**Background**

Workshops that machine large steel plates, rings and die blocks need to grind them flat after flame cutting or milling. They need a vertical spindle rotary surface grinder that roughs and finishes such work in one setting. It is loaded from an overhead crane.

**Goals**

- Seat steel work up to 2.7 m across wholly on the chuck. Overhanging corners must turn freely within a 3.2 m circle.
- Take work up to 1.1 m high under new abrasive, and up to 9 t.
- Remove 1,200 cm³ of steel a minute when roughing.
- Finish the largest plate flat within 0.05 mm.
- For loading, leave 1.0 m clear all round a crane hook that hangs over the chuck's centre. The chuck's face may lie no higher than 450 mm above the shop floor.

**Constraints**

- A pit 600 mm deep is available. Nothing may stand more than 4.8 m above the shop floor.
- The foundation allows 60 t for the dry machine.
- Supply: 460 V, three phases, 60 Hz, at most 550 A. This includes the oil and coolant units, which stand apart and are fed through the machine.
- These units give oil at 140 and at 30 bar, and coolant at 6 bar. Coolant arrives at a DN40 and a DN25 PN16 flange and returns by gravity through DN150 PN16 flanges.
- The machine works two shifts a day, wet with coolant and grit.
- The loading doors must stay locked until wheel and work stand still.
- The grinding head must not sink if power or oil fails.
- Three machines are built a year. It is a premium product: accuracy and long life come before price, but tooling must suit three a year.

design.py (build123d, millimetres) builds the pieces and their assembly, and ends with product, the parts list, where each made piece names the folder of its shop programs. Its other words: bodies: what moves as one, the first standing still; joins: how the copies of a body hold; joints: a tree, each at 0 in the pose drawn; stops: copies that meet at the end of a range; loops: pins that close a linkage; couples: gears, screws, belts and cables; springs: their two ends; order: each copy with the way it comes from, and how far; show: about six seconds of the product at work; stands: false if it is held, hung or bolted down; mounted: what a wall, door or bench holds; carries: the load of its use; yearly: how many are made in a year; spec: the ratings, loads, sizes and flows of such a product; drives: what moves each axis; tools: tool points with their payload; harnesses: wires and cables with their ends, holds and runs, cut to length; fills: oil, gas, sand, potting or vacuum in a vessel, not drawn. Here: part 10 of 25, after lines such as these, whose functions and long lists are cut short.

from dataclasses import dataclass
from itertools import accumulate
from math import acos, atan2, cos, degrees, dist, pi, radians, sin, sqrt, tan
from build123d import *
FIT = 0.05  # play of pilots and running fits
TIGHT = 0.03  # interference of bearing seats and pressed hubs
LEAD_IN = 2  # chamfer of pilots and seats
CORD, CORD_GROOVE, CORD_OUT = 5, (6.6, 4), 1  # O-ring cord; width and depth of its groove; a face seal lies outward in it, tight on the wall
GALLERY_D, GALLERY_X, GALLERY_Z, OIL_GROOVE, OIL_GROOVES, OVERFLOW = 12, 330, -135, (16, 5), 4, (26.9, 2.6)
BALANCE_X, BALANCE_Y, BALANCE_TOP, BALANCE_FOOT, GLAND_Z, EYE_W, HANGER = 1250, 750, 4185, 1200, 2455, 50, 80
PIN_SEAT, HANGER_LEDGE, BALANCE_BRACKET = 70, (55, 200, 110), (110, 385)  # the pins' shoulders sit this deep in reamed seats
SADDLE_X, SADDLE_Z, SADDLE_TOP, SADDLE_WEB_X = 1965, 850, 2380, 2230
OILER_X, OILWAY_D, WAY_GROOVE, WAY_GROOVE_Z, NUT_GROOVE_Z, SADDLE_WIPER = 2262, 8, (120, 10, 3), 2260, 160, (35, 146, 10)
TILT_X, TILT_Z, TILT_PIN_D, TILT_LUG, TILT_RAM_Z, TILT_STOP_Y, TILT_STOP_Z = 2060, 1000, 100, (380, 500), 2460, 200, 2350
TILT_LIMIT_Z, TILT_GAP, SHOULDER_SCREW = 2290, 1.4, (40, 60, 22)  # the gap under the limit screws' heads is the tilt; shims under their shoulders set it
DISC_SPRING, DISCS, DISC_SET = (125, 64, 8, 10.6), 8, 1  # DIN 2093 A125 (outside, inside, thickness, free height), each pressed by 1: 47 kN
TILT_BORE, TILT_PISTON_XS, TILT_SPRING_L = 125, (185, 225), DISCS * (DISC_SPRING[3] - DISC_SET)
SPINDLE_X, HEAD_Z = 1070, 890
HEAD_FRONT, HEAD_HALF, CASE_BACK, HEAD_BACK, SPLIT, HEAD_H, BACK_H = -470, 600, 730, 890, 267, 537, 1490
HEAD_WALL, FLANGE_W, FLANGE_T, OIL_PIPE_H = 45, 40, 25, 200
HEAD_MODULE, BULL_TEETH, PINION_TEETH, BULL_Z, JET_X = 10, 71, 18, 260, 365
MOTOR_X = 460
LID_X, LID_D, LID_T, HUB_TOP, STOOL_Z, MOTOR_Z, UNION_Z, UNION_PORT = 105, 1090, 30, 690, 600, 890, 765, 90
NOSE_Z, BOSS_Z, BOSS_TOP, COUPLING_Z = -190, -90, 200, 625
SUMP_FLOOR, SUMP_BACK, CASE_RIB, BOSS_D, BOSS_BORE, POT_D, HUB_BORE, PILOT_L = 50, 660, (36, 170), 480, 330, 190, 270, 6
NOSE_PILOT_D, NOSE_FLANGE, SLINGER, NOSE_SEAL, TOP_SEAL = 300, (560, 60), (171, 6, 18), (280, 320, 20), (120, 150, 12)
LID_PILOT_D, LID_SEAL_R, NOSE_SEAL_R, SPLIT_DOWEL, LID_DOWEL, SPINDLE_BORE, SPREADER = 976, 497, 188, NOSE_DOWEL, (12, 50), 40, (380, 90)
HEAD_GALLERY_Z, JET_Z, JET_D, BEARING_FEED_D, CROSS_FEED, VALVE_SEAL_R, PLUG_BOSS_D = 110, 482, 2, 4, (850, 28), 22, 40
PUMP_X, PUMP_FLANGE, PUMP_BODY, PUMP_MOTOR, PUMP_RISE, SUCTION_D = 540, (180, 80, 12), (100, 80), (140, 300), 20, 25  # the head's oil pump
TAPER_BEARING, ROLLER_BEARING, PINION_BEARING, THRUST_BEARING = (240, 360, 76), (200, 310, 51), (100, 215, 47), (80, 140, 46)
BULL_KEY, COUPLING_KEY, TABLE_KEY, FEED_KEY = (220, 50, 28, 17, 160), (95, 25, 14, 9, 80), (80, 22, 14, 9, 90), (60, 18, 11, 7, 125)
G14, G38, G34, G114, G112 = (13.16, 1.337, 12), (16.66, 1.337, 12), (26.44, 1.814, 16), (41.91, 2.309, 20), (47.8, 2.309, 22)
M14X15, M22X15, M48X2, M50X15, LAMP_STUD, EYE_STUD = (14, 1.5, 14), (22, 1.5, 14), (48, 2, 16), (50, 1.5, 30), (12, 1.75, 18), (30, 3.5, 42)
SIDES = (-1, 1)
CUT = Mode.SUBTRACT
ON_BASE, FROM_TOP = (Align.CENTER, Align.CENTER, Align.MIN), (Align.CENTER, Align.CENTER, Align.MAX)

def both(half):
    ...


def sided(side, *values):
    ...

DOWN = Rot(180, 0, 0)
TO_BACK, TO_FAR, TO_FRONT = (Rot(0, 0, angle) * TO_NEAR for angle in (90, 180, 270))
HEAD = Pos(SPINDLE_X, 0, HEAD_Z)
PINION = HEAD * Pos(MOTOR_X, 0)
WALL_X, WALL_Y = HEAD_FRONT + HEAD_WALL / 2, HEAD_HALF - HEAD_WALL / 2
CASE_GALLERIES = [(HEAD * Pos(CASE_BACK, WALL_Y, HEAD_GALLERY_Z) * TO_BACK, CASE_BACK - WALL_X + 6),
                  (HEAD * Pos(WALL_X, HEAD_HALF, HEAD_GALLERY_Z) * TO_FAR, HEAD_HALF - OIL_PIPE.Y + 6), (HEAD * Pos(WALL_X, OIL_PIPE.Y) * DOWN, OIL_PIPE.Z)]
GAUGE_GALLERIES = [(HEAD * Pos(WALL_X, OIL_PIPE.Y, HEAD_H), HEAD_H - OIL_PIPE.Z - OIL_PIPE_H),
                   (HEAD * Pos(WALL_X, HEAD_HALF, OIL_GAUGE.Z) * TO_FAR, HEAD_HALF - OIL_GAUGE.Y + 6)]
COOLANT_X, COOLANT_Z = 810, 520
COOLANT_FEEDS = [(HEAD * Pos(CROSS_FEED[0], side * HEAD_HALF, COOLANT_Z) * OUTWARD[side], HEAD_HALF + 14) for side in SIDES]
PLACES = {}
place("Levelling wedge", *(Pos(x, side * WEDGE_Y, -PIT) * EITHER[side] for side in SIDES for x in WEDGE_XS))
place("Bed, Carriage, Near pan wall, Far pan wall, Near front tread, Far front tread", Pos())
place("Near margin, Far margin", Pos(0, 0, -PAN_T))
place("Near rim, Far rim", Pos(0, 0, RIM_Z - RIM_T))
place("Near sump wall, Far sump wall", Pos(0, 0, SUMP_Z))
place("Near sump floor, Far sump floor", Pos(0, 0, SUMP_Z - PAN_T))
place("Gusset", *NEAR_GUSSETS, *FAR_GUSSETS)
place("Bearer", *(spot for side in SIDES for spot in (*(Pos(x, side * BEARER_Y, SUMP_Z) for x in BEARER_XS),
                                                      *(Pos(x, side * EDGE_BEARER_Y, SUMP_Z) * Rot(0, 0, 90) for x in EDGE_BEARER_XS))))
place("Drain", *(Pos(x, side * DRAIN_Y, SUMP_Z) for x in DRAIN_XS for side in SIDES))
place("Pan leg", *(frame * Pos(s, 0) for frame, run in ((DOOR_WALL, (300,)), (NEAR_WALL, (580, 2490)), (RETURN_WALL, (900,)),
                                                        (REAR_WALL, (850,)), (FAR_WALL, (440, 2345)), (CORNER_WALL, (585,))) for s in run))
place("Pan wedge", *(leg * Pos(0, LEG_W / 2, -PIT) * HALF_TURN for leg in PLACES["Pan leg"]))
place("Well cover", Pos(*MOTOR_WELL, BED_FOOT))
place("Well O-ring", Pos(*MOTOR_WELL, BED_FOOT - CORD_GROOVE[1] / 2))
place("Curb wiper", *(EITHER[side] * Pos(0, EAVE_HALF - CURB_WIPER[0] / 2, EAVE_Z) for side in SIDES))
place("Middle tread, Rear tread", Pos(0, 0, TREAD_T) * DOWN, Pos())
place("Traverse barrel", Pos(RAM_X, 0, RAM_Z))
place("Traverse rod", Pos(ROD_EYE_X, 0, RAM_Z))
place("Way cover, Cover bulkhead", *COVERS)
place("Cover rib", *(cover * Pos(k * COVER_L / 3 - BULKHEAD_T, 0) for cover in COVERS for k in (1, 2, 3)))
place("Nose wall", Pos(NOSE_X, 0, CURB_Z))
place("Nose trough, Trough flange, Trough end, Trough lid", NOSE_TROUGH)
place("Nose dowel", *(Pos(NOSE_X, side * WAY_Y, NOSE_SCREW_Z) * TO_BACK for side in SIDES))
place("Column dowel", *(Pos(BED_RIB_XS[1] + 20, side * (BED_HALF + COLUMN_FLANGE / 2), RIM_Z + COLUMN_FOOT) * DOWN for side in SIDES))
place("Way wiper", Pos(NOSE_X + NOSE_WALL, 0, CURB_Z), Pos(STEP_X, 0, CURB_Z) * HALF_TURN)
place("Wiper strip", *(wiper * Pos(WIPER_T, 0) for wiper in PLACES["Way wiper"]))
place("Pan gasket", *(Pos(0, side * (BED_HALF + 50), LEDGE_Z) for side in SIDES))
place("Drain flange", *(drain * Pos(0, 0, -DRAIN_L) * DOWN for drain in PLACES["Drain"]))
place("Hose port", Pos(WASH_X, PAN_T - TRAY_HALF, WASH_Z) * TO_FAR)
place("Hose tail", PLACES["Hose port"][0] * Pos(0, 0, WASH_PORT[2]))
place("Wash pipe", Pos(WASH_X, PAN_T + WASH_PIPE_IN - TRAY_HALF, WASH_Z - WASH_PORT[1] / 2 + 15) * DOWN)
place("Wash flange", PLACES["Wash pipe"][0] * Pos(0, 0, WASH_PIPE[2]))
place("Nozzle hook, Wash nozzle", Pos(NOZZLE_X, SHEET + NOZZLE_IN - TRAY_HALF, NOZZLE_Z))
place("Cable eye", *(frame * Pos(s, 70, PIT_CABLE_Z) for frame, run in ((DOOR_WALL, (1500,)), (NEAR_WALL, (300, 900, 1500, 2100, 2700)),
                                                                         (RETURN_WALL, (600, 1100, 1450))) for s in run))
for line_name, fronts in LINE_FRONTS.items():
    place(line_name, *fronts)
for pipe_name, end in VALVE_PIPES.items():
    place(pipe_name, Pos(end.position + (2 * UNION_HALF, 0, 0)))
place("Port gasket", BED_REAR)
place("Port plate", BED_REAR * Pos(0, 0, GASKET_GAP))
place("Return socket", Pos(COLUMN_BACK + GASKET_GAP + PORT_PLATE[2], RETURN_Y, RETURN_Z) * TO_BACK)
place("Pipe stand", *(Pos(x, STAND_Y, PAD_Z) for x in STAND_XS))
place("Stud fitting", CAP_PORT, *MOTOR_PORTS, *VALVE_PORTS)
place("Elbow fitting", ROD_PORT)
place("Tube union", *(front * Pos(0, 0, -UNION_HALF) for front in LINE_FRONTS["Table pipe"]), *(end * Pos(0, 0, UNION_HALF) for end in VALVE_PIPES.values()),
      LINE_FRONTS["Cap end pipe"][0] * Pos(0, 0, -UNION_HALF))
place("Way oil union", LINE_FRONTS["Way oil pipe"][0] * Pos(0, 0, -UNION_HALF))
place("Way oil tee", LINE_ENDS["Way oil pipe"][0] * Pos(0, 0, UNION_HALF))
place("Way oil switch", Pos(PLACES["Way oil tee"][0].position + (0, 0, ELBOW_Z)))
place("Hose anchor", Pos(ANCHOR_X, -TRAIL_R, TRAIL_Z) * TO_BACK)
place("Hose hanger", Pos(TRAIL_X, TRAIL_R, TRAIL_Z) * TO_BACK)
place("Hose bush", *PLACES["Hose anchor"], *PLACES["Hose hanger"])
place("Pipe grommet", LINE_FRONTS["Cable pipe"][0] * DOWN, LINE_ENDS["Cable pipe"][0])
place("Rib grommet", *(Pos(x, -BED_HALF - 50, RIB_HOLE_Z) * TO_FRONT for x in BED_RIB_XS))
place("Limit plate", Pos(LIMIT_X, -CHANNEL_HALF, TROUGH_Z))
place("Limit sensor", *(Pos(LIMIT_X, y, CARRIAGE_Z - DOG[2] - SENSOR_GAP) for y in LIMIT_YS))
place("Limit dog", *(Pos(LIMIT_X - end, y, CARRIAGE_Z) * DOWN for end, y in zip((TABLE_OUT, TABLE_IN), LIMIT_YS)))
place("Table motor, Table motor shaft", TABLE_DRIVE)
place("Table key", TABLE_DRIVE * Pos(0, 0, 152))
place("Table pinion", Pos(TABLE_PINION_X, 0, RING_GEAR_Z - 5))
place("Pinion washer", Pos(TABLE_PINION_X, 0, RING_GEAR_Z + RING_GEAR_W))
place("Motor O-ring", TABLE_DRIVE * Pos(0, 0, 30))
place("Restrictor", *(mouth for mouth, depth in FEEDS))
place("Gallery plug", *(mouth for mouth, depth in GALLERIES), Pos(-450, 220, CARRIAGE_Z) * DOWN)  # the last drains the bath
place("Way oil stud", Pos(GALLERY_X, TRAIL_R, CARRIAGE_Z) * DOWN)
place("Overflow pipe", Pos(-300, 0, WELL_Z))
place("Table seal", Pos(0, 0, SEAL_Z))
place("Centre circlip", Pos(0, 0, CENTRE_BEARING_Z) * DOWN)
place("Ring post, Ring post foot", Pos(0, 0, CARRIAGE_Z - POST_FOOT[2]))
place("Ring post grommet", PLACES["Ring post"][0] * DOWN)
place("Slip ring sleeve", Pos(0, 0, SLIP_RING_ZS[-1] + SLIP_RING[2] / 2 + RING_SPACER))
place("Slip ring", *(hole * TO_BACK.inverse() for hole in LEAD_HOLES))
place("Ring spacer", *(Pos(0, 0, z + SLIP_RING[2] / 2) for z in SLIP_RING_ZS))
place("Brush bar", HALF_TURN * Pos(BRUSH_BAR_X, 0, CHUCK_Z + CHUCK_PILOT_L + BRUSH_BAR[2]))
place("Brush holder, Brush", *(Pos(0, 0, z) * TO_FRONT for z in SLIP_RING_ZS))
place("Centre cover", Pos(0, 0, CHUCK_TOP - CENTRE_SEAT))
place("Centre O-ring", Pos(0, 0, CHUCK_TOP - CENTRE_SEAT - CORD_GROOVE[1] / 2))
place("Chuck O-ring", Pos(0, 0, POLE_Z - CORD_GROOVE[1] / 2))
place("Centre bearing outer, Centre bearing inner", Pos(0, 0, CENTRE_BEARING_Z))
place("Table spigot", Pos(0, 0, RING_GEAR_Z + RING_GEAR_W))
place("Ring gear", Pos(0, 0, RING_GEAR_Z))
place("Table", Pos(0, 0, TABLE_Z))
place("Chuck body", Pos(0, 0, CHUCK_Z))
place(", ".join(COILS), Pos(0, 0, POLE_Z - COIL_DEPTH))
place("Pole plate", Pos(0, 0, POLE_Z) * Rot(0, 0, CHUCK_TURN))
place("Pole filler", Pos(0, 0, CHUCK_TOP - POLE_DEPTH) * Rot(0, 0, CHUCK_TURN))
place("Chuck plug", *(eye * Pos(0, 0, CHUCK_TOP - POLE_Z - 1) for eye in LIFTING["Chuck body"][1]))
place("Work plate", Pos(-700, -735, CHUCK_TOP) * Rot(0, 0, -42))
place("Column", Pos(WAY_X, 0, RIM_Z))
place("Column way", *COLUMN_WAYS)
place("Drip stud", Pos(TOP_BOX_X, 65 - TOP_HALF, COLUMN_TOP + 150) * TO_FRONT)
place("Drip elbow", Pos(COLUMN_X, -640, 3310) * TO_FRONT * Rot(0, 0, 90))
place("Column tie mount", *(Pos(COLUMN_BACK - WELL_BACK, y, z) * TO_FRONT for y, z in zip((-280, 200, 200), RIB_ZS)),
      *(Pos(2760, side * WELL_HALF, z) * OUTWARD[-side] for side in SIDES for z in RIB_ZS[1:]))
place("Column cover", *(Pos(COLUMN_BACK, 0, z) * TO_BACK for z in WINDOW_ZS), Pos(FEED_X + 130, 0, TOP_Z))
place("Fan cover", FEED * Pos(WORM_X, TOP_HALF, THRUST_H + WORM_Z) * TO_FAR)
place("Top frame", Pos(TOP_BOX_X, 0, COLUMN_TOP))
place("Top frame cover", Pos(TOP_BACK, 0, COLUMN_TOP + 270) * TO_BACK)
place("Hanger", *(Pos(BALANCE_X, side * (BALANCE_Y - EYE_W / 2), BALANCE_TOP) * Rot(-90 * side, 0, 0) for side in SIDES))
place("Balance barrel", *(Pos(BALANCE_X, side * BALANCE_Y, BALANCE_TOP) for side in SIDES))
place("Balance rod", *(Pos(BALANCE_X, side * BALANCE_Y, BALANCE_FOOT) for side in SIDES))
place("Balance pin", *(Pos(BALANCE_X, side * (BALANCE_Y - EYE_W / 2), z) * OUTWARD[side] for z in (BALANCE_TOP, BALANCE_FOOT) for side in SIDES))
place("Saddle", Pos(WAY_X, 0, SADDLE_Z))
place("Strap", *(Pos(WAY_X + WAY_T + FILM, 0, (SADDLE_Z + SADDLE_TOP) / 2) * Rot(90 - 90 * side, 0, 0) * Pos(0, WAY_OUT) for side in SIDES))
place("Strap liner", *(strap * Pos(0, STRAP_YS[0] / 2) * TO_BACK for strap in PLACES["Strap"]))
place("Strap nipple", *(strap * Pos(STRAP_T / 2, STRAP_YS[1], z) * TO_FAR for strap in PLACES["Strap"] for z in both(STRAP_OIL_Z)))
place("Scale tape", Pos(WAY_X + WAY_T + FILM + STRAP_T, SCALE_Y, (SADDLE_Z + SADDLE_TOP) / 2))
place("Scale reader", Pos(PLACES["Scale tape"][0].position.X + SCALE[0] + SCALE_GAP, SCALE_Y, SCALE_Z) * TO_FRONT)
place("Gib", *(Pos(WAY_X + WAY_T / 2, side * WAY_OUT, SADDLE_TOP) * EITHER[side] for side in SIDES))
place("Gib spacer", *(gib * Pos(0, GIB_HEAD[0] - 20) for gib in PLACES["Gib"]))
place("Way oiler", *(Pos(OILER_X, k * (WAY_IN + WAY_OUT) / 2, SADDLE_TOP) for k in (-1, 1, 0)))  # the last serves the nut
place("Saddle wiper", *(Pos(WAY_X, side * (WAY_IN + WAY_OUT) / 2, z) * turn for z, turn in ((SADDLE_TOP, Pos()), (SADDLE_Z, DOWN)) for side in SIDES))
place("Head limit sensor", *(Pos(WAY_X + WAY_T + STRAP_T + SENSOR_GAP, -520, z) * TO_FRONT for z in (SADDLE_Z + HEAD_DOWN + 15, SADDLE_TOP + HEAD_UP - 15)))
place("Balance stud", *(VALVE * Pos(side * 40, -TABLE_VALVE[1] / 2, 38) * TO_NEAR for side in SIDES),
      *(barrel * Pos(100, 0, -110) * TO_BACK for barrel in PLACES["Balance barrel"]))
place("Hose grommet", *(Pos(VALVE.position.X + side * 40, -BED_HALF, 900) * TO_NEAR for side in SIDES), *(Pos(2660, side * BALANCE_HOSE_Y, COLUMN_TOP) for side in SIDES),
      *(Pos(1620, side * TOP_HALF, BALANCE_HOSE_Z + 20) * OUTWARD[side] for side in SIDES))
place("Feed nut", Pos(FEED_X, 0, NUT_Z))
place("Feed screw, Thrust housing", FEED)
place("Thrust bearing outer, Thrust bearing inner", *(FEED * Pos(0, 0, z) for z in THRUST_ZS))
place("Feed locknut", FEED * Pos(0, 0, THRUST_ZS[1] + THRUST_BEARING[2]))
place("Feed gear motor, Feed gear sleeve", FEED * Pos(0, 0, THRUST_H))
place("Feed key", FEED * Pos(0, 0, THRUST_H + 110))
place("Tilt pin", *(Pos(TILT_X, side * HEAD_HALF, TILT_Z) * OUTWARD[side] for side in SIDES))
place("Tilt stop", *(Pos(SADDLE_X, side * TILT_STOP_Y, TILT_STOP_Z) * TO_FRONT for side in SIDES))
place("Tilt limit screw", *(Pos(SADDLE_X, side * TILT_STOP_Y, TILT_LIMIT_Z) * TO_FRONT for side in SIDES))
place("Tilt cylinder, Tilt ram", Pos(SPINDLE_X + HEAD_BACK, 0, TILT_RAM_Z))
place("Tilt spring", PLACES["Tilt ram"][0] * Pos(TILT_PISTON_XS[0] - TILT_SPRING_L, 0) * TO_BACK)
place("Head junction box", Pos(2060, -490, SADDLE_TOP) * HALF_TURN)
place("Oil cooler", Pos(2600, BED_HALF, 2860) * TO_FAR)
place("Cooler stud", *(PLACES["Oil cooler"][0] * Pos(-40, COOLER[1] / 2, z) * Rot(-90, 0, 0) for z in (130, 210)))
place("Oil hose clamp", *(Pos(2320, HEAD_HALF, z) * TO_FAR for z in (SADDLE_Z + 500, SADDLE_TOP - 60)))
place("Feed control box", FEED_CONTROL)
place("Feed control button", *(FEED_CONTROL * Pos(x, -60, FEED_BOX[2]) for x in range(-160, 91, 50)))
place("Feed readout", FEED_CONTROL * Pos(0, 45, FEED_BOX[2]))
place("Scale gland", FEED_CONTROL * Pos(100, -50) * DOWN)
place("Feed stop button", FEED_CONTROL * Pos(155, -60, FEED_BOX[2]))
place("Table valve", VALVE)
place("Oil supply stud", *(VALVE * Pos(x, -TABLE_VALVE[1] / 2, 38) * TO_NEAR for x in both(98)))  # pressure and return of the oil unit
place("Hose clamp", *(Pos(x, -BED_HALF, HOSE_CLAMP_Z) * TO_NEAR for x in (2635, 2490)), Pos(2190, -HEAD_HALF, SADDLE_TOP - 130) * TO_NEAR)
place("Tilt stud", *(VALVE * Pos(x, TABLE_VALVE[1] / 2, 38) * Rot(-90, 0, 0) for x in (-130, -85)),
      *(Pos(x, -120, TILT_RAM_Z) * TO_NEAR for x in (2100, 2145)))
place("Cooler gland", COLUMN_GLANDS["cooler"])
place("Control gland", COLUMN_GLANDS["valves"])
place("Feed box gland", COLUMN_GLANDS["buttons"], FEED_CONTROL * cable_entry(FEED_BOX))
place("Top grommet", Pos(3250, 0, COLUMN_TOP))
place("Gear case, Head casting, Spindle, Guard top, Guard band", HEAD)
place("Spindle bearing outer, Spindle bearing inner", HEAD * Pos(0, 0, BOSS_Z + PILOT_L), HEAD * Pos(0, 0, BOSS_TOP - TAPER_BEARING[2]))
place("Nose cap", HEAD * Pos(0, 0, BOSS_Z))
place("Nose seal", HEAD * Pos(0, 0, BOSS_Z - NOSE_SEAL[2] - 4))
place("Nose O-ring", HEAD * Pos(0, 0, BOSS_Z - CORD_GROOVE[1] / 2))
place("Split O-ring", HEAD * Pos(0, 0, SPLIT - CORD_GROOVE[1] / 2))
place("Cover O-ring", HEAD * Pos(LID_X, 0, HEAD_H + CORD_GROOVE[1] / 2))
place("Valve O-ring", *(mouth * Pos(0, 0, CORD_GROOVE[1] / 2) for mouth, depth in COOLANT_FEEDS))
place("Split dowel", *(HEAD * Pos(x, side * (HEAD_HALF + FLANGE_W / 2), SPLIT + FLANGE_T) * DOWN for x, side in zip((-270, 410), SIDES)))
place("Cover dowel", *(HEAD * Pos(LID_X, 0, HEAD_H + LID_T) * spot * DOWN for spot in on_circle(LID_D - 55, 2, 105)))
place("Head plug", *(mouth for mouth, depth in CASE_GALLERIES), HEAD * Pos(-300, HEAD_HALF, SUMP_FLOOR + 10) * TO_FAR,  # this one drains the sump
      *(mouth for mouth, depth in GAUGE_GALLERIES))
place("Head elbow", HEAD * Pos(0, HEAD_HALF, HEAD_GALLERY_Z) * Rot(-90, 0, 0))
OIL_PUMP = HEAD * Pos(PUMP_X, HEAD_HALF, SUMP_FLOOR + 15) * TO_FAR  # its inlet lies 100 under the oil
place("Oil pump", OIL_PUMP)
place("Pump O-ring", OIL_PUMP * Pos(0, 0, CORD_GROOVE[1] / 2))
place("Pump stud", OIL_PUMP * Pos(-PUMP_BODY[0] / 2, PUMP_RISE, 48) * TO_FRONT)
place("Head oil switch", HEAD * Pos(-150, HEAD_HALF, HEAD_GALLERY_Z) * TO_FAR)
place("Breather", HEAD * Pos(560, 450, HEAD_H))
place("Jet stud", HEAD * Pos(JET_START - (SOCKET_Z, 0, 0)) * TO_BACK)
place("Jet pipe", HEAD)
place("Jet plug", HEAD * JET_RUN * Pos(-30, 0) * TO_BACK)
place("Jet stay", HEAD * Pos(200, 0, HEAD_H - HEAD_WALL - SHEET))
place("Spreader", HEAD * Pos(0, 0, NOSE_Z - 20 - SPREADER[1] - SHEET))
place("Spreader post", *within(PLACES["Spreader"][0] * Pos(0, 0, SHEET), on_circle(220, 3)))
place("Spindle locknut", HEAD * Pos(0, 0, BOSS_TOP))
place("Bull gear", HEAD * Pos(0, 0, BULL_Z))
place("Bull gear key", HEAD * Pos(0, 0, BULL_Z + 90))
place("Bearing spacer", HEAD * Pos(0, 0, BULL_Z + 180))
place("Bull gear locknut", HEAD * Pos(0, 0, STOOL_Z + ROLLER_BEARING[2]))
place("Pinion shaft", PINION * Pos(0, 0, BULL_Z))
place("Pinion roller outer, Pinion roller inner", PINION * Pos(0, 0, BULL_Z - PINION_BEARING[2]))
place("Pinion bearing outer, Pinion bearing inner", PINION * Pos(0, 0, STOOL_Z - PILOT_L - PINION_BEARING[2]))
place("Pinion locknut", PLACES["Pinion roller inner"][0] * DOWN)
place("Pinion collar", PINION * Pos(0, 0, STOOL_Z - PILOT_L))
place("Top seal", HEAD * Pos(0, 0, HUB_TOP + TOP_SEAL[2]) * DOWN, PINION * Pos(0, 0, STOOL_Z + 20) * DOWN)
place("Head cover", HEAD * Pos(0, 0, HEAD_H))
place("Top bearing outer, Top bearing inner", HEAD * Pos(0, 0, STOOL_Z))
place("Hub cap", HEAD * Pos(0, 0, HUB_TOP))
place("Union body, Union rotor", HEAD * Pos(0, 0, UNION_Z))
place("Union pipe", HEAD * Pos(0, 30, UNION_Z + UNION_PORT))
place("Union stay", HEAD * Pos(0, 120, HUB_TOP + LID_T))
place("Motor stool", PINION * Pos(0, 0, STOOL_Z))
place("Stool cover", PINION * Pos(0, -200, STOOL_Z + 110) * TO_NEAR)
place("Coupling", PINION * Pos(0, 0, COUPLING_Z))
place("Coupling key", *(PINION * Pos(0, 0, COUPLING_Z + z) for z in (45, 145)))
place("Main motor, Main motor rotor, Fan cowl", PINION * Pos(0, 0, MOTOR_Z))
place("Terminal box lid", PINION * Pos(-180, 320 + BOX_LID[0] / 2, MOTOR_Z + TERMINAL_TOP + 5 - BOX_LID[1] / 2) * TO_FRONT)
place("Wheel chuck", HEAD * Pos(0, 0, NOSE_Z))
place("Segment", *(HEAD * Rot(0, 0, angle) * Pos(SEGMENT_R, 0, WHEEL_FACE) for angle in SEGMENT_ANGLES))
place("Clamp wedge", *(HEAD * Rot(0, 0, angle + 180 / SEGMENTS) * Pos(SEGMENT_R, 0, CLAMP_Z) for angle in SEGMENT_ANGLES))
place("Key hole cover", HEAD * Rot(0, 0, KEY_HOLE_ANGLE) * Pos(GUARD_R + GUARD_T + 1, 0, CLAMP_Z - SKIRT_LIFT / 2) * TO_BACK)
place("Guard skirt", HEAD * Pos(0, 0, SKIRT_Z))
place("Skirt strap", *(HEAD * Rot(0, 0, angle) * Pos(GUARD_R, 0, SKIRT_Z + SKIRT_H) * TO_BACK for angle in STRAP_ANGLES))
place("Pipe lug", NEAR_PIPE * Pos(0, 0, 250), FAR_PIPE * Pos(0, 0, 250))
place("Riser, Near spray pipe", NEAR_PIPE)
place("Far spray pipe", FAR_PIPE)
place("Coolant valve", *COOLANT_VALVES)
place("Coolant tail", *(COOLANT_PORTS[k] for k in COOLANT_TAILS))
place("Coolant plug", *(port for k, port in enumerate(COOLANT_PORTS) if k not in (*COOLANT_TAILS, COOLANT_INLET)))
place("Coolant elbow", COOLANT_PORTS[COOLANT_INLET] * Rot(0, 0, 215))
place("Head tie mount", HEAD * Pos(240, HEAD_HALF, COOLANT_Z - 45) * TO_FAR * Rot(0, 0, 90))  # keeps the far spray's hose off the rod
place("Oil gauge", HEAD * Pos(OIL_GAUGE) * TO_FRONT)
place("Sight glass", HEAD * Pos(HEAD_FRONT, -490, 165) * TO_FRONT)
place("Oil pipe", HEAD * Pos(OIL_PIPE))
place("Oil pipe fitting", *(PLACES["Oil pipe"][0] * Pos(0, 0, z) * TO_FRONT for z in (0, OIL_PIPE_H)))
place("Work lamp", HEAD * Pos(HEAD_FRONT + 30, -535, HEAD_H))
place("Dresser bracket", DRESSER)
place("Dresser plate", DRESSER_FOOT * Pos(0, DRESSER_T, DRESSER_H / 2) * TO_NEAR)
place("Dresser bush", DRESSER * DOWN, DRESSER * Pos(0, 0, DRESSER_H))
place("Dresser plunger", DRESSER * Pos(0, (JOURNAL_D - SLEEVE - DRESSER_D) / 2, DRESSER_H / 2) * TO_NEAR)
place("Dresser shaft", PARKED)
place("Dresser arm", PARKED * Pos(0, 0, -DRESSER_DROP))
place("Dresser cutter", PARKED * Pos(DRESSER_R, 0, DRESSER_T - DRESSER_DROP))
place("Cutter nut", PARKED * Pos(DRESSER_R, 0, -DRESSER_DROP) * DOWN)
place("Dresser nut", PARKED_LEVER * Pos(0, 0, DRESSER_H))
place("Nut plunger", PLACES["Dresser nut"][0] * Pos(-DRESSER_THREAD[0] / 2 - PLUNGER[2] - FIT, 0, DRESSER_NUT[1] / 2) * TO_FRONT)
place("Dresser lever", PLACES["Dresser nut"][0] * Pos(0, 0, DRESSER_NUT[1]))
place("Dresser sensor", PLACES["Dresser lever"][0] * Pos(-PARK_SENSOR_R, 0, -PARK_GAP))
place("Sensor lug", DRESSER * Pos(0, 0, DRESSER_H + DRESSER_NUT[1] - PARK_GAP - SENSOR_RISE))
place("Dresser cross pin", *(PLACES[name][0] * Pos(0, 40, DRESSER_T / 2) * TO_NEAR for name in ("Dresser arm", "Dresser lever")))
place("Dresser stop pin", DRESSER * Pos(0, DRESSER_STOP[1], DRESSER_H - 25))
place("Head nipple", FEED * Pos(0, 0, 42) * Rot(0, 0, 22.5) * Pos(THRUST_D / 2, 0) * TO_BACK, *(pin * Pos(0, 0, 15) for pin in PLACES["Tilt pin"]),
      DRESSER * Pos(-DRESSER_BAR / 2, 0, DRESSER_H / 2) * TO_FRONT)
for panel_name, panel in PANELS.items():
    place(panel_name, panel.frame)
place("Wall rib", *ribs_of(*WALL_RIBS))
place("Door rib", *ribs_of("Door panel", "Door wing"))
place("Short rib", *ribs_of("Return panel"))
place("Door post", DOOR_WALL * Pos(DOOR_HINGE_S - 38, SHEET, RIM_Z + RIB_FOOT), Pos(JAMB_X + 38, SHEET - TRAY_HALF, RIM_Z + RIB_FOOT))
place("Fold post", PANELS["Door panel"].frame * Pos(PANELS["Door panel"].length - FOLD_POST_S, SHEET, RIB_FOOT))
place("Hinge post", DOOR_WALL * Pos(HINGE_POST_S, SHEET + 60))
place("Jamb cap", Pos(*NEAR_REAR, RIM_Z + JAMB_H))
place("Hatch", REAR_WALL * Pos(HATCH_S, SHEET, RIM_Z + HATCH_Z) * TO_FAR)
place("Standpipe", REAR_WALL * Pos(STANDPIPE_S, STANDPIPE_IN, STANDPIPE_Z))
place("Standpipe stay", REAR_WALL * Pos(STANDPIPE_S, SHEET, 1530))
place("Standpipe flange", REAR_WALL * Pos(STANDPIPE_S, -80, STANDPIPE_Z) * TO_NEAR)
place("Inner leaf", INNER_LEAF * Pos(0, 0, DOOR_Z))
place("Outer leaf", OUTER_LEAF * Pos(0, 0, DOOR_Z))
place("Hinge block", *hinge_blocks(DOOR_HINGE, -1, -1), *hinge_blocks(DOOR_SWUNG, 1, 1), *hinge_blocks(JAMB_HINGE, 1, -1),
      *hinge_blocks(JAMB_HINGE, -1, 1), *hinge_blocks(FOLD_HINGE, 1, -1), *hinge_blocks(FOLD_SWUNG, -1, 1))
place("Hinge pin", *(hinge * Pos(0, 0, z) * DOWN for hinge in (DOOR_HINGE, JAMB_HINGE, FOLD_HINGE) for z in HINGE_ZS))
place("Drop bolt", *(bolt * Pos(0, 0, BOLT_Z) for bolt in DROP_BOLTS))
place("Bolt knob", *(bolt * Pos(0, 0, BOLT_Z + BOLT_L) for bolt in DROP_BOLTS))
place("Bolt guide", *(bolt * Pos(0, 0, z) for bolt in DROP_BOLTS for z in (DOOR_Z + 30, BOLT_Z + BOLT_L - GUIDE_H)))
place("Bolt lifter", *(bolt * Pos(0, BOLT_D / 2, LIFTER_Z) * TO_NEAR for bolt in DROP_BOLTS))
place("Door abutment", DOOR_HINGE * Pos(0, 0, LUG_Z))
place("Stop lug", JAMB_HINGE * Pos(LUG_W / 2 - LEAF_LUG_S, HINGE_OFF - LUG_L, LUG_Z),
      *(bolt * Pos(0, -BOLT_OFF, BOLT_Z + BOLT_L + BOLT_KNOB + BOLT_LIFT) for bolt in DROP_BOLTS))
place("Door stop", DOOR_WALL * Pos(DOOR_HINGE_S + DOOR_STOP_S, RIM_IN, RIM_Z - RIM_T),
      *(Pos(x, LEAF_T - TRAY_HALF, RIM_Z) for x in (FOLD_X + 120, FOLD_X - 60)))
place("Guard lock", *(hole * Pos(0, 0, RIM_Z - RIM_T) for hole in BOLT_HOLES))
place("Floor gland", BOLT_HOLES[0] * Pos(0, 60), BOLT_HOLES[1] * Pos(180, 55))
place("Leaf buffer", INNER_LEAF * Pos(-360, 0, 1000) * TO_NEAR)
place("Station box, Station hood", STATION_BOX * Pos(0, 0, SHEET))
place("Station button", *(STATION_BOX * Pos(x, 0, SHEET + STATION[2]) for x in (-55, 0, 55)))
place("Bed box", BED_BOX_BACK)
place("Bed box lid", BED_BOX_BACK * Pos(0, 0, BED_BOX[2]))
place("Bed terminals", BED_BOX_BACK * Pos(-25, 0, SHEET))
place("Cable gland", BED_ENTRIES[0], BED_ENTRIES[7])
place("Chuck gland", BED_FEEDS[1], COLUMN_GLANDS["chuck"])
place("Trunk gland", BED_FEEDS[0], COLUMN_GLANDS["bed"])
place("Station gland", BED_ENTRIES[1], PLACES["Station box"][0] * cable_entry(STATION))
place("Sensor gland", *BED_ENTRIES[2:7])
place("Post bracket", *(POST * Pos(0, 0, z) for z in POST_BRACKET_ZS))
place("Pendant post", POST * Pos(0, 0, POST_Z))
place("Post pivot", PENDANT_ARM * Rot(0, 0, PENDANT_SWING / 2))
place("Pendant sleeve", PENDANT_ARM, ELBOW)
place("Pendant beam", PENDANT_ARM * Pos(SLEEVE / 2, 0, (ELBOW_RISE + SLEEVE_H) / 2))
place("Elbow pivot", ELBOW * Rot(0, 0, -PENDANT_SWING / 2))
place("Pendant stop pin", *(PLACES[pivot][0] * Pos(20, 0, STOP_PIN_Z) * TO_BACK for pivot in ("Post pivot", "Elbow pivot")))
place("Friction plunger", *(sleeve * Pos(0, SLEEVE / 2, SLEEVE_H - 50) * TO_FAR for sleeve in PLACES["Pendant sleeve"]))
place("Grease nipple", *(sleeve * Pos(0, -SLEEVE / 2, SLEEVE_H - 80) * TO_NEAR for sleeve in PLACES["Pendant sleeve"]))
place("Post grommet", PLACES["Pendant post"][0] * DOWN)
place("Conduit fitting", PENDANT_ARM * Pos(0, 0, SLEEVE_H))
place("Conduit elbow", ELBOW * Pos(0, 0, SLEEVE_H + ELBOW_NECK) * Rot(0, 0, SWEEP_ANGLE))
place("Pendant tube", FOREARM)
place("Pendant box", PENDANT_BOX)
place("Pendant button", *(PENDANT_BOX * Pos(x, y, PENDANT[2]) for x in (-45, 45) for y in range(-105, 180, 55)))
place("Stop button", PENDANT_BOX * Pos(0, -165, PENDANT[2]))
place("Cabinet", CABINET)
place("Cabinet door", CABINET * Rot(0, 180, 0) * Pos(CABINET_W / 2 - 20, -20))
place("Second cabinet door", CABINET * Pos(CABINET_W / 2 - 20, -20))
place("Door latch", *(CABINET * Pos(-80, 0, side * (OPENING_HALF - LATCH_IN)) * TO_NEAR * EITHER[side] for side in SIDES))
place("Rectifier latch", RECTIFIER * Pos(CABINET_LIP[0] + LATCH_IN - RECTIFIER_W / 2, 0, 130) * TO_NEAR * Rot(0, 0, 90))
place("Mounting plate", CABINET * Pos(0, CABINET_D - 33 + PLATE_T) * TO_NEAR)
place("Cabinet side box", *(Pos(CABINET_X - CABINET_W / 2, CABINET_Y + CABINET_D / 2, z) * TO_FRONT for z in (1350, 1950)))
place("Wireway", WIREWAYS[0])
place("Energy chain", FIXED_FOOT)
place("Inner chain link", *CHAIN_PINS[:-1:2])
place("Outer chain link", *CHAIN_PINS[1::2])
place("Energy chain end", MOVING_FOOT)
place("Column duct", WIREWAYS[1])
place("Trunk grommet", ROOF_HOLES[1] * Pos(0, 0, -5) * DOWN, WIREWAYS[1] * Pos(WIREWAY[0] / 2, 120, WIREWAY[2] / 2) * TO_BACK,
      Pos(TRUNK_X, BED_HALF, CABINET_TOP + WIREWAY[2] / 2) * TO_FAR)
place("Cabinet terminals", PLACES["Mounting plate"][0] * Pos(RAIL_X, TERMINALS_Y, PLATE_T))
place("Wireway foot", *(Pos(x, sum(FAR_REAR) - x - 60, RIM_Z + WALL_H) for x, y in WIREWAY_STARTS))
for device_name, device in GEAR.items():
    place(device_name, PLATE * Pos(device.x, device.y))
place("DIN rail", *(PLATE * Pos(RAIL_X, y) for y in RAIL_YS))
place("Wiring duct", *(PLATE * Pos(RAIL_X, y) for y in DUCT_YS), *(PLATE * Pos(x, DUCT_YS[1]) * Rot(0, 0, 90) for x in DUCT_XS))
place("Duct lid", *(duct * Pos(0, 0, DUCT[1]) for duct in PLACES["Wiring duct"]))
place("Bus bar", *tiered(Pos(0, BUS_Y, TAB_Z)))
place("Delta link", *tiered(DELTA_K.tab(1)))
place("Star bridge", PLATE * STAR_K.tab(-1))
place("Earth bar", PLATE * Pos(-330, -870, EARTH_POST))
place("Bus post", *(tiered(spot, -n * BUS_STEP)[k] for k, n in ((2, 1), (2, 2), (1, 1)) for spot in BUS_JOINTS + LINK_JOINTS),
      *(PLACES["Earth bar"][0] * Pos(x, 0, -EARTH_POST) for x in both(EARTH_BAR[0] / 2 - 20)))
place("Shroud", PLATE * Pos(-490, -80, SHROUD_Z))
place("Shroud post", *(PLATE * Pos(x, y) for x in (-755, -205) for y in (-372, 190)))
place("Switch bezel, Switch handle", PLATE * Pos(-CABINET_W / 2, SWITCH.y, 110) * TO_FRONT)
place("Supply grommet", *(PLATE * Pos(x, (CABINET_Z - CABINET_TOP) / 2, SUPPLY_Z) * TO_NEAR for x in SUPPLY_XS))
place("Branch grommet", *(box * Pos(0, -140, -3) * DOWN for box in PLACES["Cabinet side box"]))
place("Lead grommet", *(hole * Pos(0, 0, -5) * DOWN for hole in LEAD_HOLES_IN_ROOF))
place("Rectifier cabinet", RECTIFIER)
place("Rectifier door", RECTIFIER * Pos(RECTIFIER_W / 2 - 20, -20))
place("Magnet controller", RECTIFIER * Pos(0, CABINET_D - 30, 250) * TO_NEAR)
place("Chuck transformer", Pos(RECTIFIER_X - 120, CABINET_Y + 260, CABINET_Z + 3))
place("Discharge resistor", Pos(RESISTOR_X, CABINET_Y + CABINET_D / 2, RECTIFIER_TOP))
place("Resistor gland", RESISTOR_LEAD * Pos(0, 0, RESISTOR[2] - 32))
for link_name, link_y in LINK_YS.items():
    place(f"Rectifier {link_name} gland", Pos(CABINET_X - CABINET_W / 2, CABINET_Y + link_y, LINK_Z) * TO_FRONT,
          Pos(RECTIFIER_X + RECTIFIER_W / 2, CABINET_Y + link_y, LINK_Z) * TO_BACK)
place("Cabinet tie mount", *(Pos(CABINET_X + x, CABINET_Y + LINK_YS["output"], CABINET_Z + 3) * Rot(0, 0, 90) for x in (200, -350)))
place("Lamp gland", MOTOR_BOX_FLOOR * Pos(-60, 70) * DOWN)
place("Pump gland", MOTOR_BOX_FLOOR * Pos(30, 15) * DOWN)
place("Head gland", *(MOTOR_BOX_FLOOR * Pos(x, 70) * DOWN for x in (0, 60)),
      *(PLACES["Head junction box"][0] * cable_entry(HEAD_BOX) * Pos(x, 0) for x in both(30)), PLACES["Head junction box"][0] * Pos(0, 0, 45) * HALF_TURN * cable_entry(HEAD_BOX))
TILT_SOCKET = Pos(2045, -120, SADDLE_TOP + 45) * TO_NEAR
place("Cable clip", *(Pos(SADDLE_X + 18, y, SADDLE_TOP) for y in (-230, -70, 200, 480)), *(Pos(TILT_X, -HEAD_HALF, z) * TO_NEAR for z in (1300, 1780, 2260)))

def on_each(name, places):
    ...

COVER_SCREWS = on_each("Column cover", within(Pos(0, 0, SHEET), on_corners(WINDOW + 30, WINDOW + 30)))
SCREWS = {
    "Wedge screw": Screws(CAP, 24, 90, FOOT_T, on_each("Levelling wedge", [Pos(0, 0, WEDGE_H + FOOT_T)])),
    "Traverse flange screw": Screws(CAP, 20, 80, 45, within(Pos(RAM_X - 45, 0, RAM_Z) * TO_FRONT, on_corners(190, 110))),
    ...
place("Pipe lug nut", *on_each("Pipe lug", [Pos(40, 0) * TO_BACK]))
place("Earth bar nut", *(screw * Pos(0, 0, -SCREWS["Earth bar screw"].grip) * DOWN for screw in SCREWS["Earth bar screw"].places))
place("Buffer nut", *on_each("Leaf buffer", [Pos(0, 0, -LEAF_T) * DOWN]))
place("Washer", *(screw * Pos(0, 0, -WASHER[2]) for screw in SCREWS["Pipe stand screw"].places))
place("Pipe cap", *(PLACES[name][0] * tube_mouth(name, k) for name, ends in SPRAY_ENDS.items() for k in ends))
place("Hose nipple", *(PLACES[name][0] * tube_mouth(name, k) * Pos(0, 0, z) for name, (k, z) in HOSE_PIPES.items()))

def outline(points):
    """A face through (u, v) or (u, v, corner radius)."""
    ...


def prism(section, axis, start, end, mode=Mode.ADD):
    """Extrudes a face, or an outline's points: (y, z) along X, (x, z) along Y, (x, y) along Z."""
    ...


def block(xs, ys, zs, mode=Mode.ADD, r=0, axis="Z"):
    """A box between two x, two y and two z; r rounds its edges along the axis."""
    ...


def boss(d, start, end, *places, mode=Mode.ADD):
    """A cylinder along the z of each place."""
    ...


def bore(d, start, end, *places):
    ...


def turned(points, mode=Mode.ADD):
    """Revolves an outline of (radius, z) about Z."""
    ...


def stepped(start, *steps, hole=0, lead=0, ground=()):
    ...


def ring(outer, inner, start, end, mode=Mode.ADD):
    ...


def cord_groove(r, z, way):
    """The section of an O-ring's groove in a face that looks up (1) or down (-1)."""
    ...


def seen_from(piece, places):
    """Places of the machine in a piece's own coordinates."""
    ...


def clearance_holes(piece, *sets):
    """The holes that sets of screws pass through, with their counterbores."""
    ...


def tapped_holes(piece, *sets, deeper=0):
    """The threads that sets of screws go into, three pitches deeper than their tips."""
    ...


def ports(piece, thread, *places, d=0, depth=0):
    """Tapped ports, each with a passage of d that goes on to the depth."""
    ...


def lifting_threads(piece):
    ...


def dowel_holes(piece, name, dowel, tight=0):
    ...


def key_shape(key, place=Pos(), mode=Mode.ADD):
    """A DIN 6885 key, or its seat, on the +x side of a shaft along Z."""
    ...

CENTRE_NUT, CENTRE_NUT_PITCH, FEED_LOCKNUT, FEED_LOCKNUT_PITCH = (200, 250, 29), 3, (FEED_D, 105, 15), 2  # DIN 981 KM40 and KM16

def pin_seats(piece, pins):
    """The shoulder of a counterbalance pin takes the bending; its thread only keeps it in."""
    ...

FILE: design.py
def make_tilt_cylinder():
    """Block cylinder 125/60. Its disc springs draw the head against the square stops; oil only tilts it, and the second port drains the springs' room"""
    seat = TILT_PISTON_XS[0] - TILT_SPRING_L
    with BuildPart() as cylinder:
        block((60, 260), both(120), both(TILT_RAM_Z - SADDLE_TOP), r=8)
        bore(TILT_BORE, seat, TILT_PISTON_XS[1] + 5, TO_BACK)
        bore(DISC_SPRING[0] + 2, seat, TILT_PISTON_XS[0], TO_BACK)
        bore(60.5, 60, seat, TO_BACK)
        ports("Tilt cylinder", G14, *PLACES["Tilt stud"][2:])
        boss(12, 0, 12, *seen_from("Tilt cylinder", [TILT_SOCKET]))
        clearance_holes("Tilt cylinder", "Tilt cylinder screw")
    return cylinder.part


def make_tilt_ram():
    with BuildPart() as ram:
        boss(60, 0, TILT_PISTON_XS[0], TO_BACK)
        boss(TILT_BORE - 0.5, *TILT_PISTON_XS, TO_BACK)
        tapped_holes("Tilt ram", "Tilt ram screw")
    return ram.part


def make_tilt_spring():
    """The discs lie in series"""
    outer, inner, t = DISC_SPRING[:3]
    height = TILT_SPRING_L / DISCS
    with BuildPart() as stack:
        ring(outer, inner, 0, TILT_SPRING_L)
        for k in range(DISCS + 1):
            mouth, root = (outer / 2, inner / 2 + 2) if k % 2 else (inner / 2, outer / 2 - 2)
            turned([(mouth, (k - 1) * height + t), (root, k * height), (mouth, (k + 1) * height - t)], CUT)
    return stack.part


# ---------------------------------------------------------------- Head

def head_plan(grown=0):
    return [(HEAD_FRONT - grown, -HEAD_HALF - grown, 25 + grown), (CASE_BACK, -HEAD_HALF - grown),
            (CASE_BACK, HEAD_HALF + grown), (HEAD_FRONT - grown, HEAD_HALF + grown, 25 + grown)]


def split_cord(grown):
    """The line of the O-ring between the halves."""
    half = [(WALL_X - grown, WALL_Y + grown, 62 + grown), (SUMP_BACK + HEAD_WALL / 2 + grown, WALL_Y + grown, 62 + grown)]
    return half + [(x, -y, r) for x, y, r in half[::-1]]


def seats(piece, *bores):
    """Bearing seats with their lead-ins: each a mouth, a diameter and a depth."""
    for mouth, d, depth in bores:
        place, = seen_from(piece, [mouth])
        bore(d, -depth, 0, place)
        with Locations(place):
            Cone(d / 2, d / 2 + LEAD_IN, LEAD_IN, align=FROM_TOP, mode=CUT)


def through_wall(thread):
    return (*thread[:2], HEAD_WALL + 2)


CASE_SEATS = [(HEAD * Pos(0, 0, BOSS_Z) * DOWN, TAPER_BEARING[1] - TIGHT, TAPER_BEARING[2] + PILOT_L),
              (HEAD * Pos(0, 0, BOSS_TOP), TAPER_BEARING[1] - TIGHT, TAPER_BEARING[2]), (PINION * Pos(0, 0, BULL_Z), PINION_BEARING[1] - TIGHT, PINION_BEARING[2] + 1)]
COVER_SEATS = [(HEAD * Pos(0, 0, HUB_TOP), ROLLER_BEARING[1] - TIGHT, HUB_TOP - STOOL_Z),
               (PINION * Pos(0, 0, STOOL_Z), PINION_BEARING[1] - TIGHT, PINION_BEARING[2] + PILOT_L)]
# Thread, mouth, and the passage's diameter and depth
CASE_PORTS = [(G34, PLACES["Head elbow"][0], 16, 28), (G14, PLACES["Head oil switch"][0], 6, 24),
              (G38, PLACES["Head plug"][3], GALLERY_D, HEAD_WALL), (M22X15, PLACES["Oil pipe fitting"][0], 14, 29), (through_wall(M48X2), PLACES["Sight glass"][0], 0, 0)]
HEAD_PORTS = [(through_wall(M22X15), PLACES["Oil pipe fitting"][1], 0, 0), (M14X15, PLACES["Oil gauge"][0], 6, 24), (LAMP_STUD, PLACES["Work lamp"][0], 0, 0),
              (G34, PLACES["Breather"][0], 22, HEAD_WALL)]
LIMIT_SEATS = seen_from("Head casting", on_each("Tilt limit screw", [Pos(0, 0, EYE_W - TILT_GAP)]))
LIMIT_BORES = SHOULDER_SCREW[0] + 2, SHOULDER_SCREW[1] + 4
CASE_THREADS = ("Nose cap screw", "Split screw", "Case back screw", "Guard screw", "Pump screw")
HEAD_THREADS = ("Head cover screw", "Dresser screw", "Coolant valve screw", "Jet stay screw")


def gear_case_casting():
    rib, rib_top = CASE_RIB
    prism(head_plan(), "Z", 0, SPLIT)
    prism(head_plan(FLANGE_W), "Z", SPLIT - FLANGE_T, SPLIT)
    boss(PLUG_BOSS_D, -HEAD_WALL, 0, *seen_from("Gear case", [CASE_GALLERIES[1][0]]))
    block((HEAD_FRONT - 3, HEAD_FRONT), (-350, -245), (110, 145), r=5, axis="X")  # pad for the oil plate
    # Sump, ribs with their limber holes, and bosses
    block((HEAD_FRONT + HEAD_WALL, SUMP_BACK), both(HEAD_HALF - HEAD_WALL), (SUMP_FLOOR, SPLIT), CUT, r=40)
    block((HEAD_FRONT + 10, CASE_BACK - 10), both(rib / 2), (SUMP_FLOOR, rib_top))
    block(both(rib / 2), both(HEAD_HALF - 10), (SUMP_FLOOR, rib_top))
    block((-380, -290), both(rib), (SUMP_FLOOR, SUMP_FLOOR + 40), CUT, r=15, axis="Y")
    for side in SIDES:
        block(both(rib), sided(side, 370, 460), (SUMP_FLOOR, SUMP_FLOOR + 40), CUT, r=15, axis="X")
    boss(BOSS_D, BOSS_Z, BOSS_TOP)
    boss(300, SUMP_FLOOR, BULL_Z, Pos(MOTOR_X, 0))
    bore(BOSS_BORE, BOSS_Z, BOSS_TOP)
    bore(POT_D, SUMP_FLOOR, BULL_Z, Pos(MOTOR_X, 0))


def make_gear_case():
    """The head's lower half: oil sump, seat of the spindle's taper bearings and of the pinion's lower bearing."""
    with BuildPart() as case:
        gear_case_casting()
        seats("Gear case", *CASE_SEATS)
        prism(outline(split_cord(CORD_GROOVE[0] / 2)) - outline(split_cord(-CORD_GROOVE[0] / 2)), "Z", SPLIT - CORD_GROOVE[1], SPLIT, CUT)
        for size, mouth, d, depth in CASE_PORTS + [(G38, mouth, GALLERY_D, depth) for mouth, depth in CASE_GALLERIES]:
            ports("Gear case", size, mouth, d=d, depth=depth)
        bore(BEARING_FEED_D, -HEAD_HALF, 0, *seen_from("Gear case", PLACES["Head elbow"][:1]))  # through the rib, to between the taper bearings
        bore(SUCTION_D, -HEAD_WALL, 0, *seen_from("Gear case", [OIL_PUMP]))
        dowel_holes("Gear case", "Split dowel", SPLIT_DOWEL, TIGHT)
        lifting_threads("Gear case")
        tapped_holes("Gear case", *CASE_THREADS)
    return case.part


def head_casting(stock=0):
    """The stock lies in the cover's seat and on the lugs."""
    pin_x, pin_z, web = TILT_X - SPINDLE_X, TILT_Z - HEAD_Z, CASE_BACK + 80
    eye, foot, top = BALANCE_Y - EYE_W / 2, SPLIT + 3, BALANCE_BRACKET[1]
    bracket = [(HEAD_HALF - 10, foot), (eye, foot), (eye, BALANCE_FOOT - HEAD_Z + 60, 20), (HEAD_HALF - 10, top)]  # for a counterbalance rod
    prism(head_plan(), "Z", SPLIT, HEAD_H)
    prism(head_plan(FLANGE_W), "Z", SPLIT, SPLIT + FLANGE_T)
    boss(PLUG_BOSS_D, -HEAD_WALL, 0, *seen_from("Head casting", [GAUGE_GALLERIES[1][0]]))
    block((CASE_BACK, HEAD_BACK), both(HEAD_HALF), (0, BACK_H))
    block((CASE_BACK - 50, web), both(280), (HEAD_H, BACK_H), CUT, r=40)
    block((web, HEAD_BACK), both(90), (BACK_H - 50, TILT_RAM_Z - HEAD_Z + 70), r=30, axis="X")
    block((HEAD_FRONT - 2, HEAD_FRONT), (-570, -270), (SPLIT + 55, HEAD_H - 60), r=8, axis="X")  # pad for the rating plate
    for side in SIDES:
        prism([(270, HEAD_H), (CASE_BACK, HEAD_H), (CASE_BACK, BACK_H), (620, BACK_H)], "Y", *sided(side, HEAD_HALF - 50, HEAD_HALF))
        prism([(HEAD_BACK, pin_z - 100), (pin_x + 100, pin_z - 100, 90), (pin_x + 100, pin_z + 100, 90), (HEAD_BACK, pin_z + 100)],
              "Y", *sided(side, TILT_LUG[0] + FIT - stock, TILT_LUG[1] - FIT + stock))
        prism([(side * y, *rest) for y, *rest in bracket], "X", *(BALANCE_X - SPINDLE_X + x for x in both(BALANCE_BRACKET[0] / 2)))
        for zs in ((250, COOLANT_Z - 40), (COOLANT_Z + 40, 960), (1000, BACK_H - 80)):
            block((CASE_BACK + HEAD_WALL, HEAD_BACK), sided(side, 325, HEAD_HALF - HEAD_WALL), zs, CUT, r=30, axis="X")
        block((CASE_BACK + 20, HEAD_BACK), sided(side, 45, 280), (200, COOLANT_Z - 40), CUT, r=30, axis="X")
    block((HEAD_FRONT + HEAD_WALL, SUMP_BACK), both(HEAD_HALF - HEAD_WALL), (SPLIT, HEAD_H - HEAD_WALL), CUT, r=40)
    bore(LID_PILOT_D - 2 * stock, SPLIT, HEAD_H, Pos(LID_X, 0))


def make_head_casting():
    """The head's upper half, with the back plate, its gussets, and the lugs on which it tilts."""
    with BuildPart() as head:
        head_casting()
        bore(TILT_PIN_D, *both(HEAD_HALF), Pos(TILT_X - SPINDLE_X, 0, TILT_Z - HEAD_Z) * TO_FAR)
        for size, mouth, d, depth in HEAD_PORTS + [(G38, mouth, OILWAY_D, depth) for mouth, depth in GAUGE_GALLERIES]:
            ports("Head casting", size, mouth, d=d, depth=depth)
        pin_seats("Head casting", PLACES["Balance pin"][2:])
        for mouth, depth in COOLANT_FEEDS:
            bore(CROSS_FEED[1], -depth, 0, *seen_from("Head casting", [mouth]))
        for d, depth in zip(LIMIT_BORES, both(EYE_W)):
            bore(d, 0, depth, *LIMIT_SEATS)
        dowel_holes("Head casting", "Split dowel", SPLIT_DOWEL)
        dowel_holes("Head casting", "Cover dowel", LID_DOWEL, TIGHT)
        lifting_threads("Head casting")
        clearance_holes("Head casting", "Split screw", "Case back screw", "Tilt ram screw")
        tapped_holes("Head casting", *HEAD_THREADS, "Head tie screw")
    return head.part


LID_UNDERSIDE = [(0, -10), (LID_PILOT_D / 2 - LEAD_IN, -10), (LID_PILOT_D / 2 - 0.15, LEAD_IN - 10), (LID_PILOT_D / 2 - 0.15, 0), *cord_groove(LID_SEAL_R, 0, -1),
                 (LID_D / 2, 0)]


def head_cover_casting(underside):
    hub, pad = HUB_TOP - HEAD_H, STOOL_Z - HEAD_H
    revolve(Pos(LID_X, 0) * (Plane.XZ * outline([*underside, (LID_D / 2, LID_T), (0, LID_T)])), Axis((LID_X, 0, 0), (0, 0, 1)))
    boss(410, LID_T, hub)
    boss(380, LID_T, pad, Pos(MOTOR_X - 1, 0))
    rib = Plane.XZ * outline([(190, LID_T - 5), (370, LID_T - 5), (370, LID_T + 5), (190, hub - 30)])
    for angle in (75, 145, 215, 285):
        extrude(Rot(0, 0, angle) * rib, 12, both=True)
    bore(HUB_BORE, -LID_T, hub)
    bore(POT_D, -LID_T, pad, Pos(MOTOR_X, 0))


def make_head_cover():
    """One round cover over both gears, which lift out through its seat, with the upper bearing seats of spindle and pinion; dowels place it."""
    with BuildPart() as cover:
        head_cover_casting(LID_UNDERSIDE)
        seats("Head cover", *COVER_SEATS)
        dowel_holes("Head cover", "Cover dowel", LID_DOWEL)
        lifting_threads("Head cover")
        clearance_holes("Head cover", "Head cover screw")
        tapped_holes("Head cover", "Hub cap screw", "Stool screw")
    return cover.part


def hub_cap_section():
    shaft, seat, depth = TOP_SEAL
    pilot, bearing = ROLLER_BEARING[1] / 2 - FIT, STOOL_Z + ROLLER_BEARING[2] - HUB_TOP
    return [(shaft / 2 + 0.5, depth), (seat / 2, depth), (seat / 2, 1), (seat / 2 + 1, 0), (140, 0), (140, bearing), (pilot - LEAD_IN, bearing),
            (pilot, bearing + LEAD_IN), (pilot, 0), (245, 0), (245, LID_T, 5), (110, LID_T, 5), (110, 70, 8), (shaft / 2 + 0.5, 70)]


def make_hub_cap():
    with BuildPart() as cap:
        turned(hub_cap_section())
        clearance_holes("Hub cap", "Hub cap screw")
        tapped_holes("Hub cap", "Union stay screw")
    return cap.part


def nose_cap_section():
    """The spindle's slinger runs in the groove below; the seal sits inside the pilot."""
    (shaft, seat, depth), (r, width, height), pilot = NOSE_SEAL, SLINGER, TAPER_BEARING[1] / 2 - FIT
    labyrinth = [(r - width + 1, -LID_T), (r - width + 1, -20), (r + width - 1, -20), (r + width - 1, -LID_T)]
    return [(shaft / 2 + 0.5, -LID_T), *labyrinth, (BOSS_D / 2, -LID_T), (BOSS_D / 2, 0), *cord_groove(NOSE_SEAL_R, 0, 1)[::-1], (pilot, 0), (pilot, PILOT_L - 2),
            (pilot - 1, PILOT_L - 1), (seat / 2 + 1, PILOT_L - 1), (seat / 2, PILOT_L - 3), (seat / 2, -depth - 4), (shaft / 2 + 0.5, -depth - 4)]


def make_nose_cap():
    with BuildPart() as cap:
        turned(nose_cap_section())
        clearance_holes("Nose cap", "Nose cap screw")
    return cap.part


SPINDLE_NUT, SPINDLE_NUT_PITCH, NOSE_TOP, TOP_NUT_Z = (240, 300, 34), 4, NOSE_Z + NOSE_FLANGE[1], STOOL_Z + ROLLER_BEARING[2]  # HM48T, Tr240x4
SPINDLE_END, SPINDLE_STEPS = NOSE_Z - 20, [
    (NOSE_PILOT_D - FIT, NOSE_Z), (NOSE_FLANGE[0], NOSE_TOP), (2 * SLINGER[0] + SLINGER[1], NOSE_TOP + SLINGER[2]), (NOSE_SEAL[0], BOSS_Z), (272, BOSS_Z + PILOT_L),
    (TAPER_BEARING[0] + TIGHT, BOSS_TOP - 8), (SPINDLE_NUT[0] - 6, BOSS_TOP), (SPINDLE_NUT[0], BULL_Z), (BULL_KEY[0] - 0.02, BULL_Z + 178),
    (ROLLER_BEARING[0] + TIGHT, TOP_NUT_Z - 6), (CENTRE_NUT[0] - 5, TOP_NUT_Z), (CENTRE_NUT[0], HUB_TOP - 6), (TOP_SEAL[0], UNION_Z)]
SPINDLE_JOURNALS = (0, 5, 8, 9, 12)


def make_spindle():
    """Hollow for the coolant; pilot and flange for the wheel chuck, slinger, and the seats of bearings, nuts and gear"""
    with BuildPart() as spindle:
        stepped(SPINDLE_END, *SPINDLE_STEPS, hole=SPINDLE_BORE, lead=LEAD_IN, ground=SPINDLE_JOURNALS)
        ring(2 * SLINGER[0] - SLINGER[1], NOSE_SEAL[0], NOSE_TOP, NOSE_TOP + SLINGER[2], CUT)
        ports("Spindle", M50X15, *PLACES["Union rotor"])  # left hand
        key_shape(BULL_KEY, *seen_from("Spindle", PLACES["Bull gear key"]), CUT)
        tapped_holes("Spindle", "Wheel chuck screw", "Spreader screw")
    return spindle.part


SPACER_STEPS = [(260, 20), (ROLLER_BEARING[0] + 18, STOOL_Z - BULL_Z - 180)]


def make_bearing_spacer():
    """Through it and the top bearing the upper nut clamps the bull gear"""
    with BuildPart() as spacer:
        stepped(0, *SPACER_STEPS, hole=ROLLER_BEARING[0] + 0.2, lead=1)
    return spacer.part
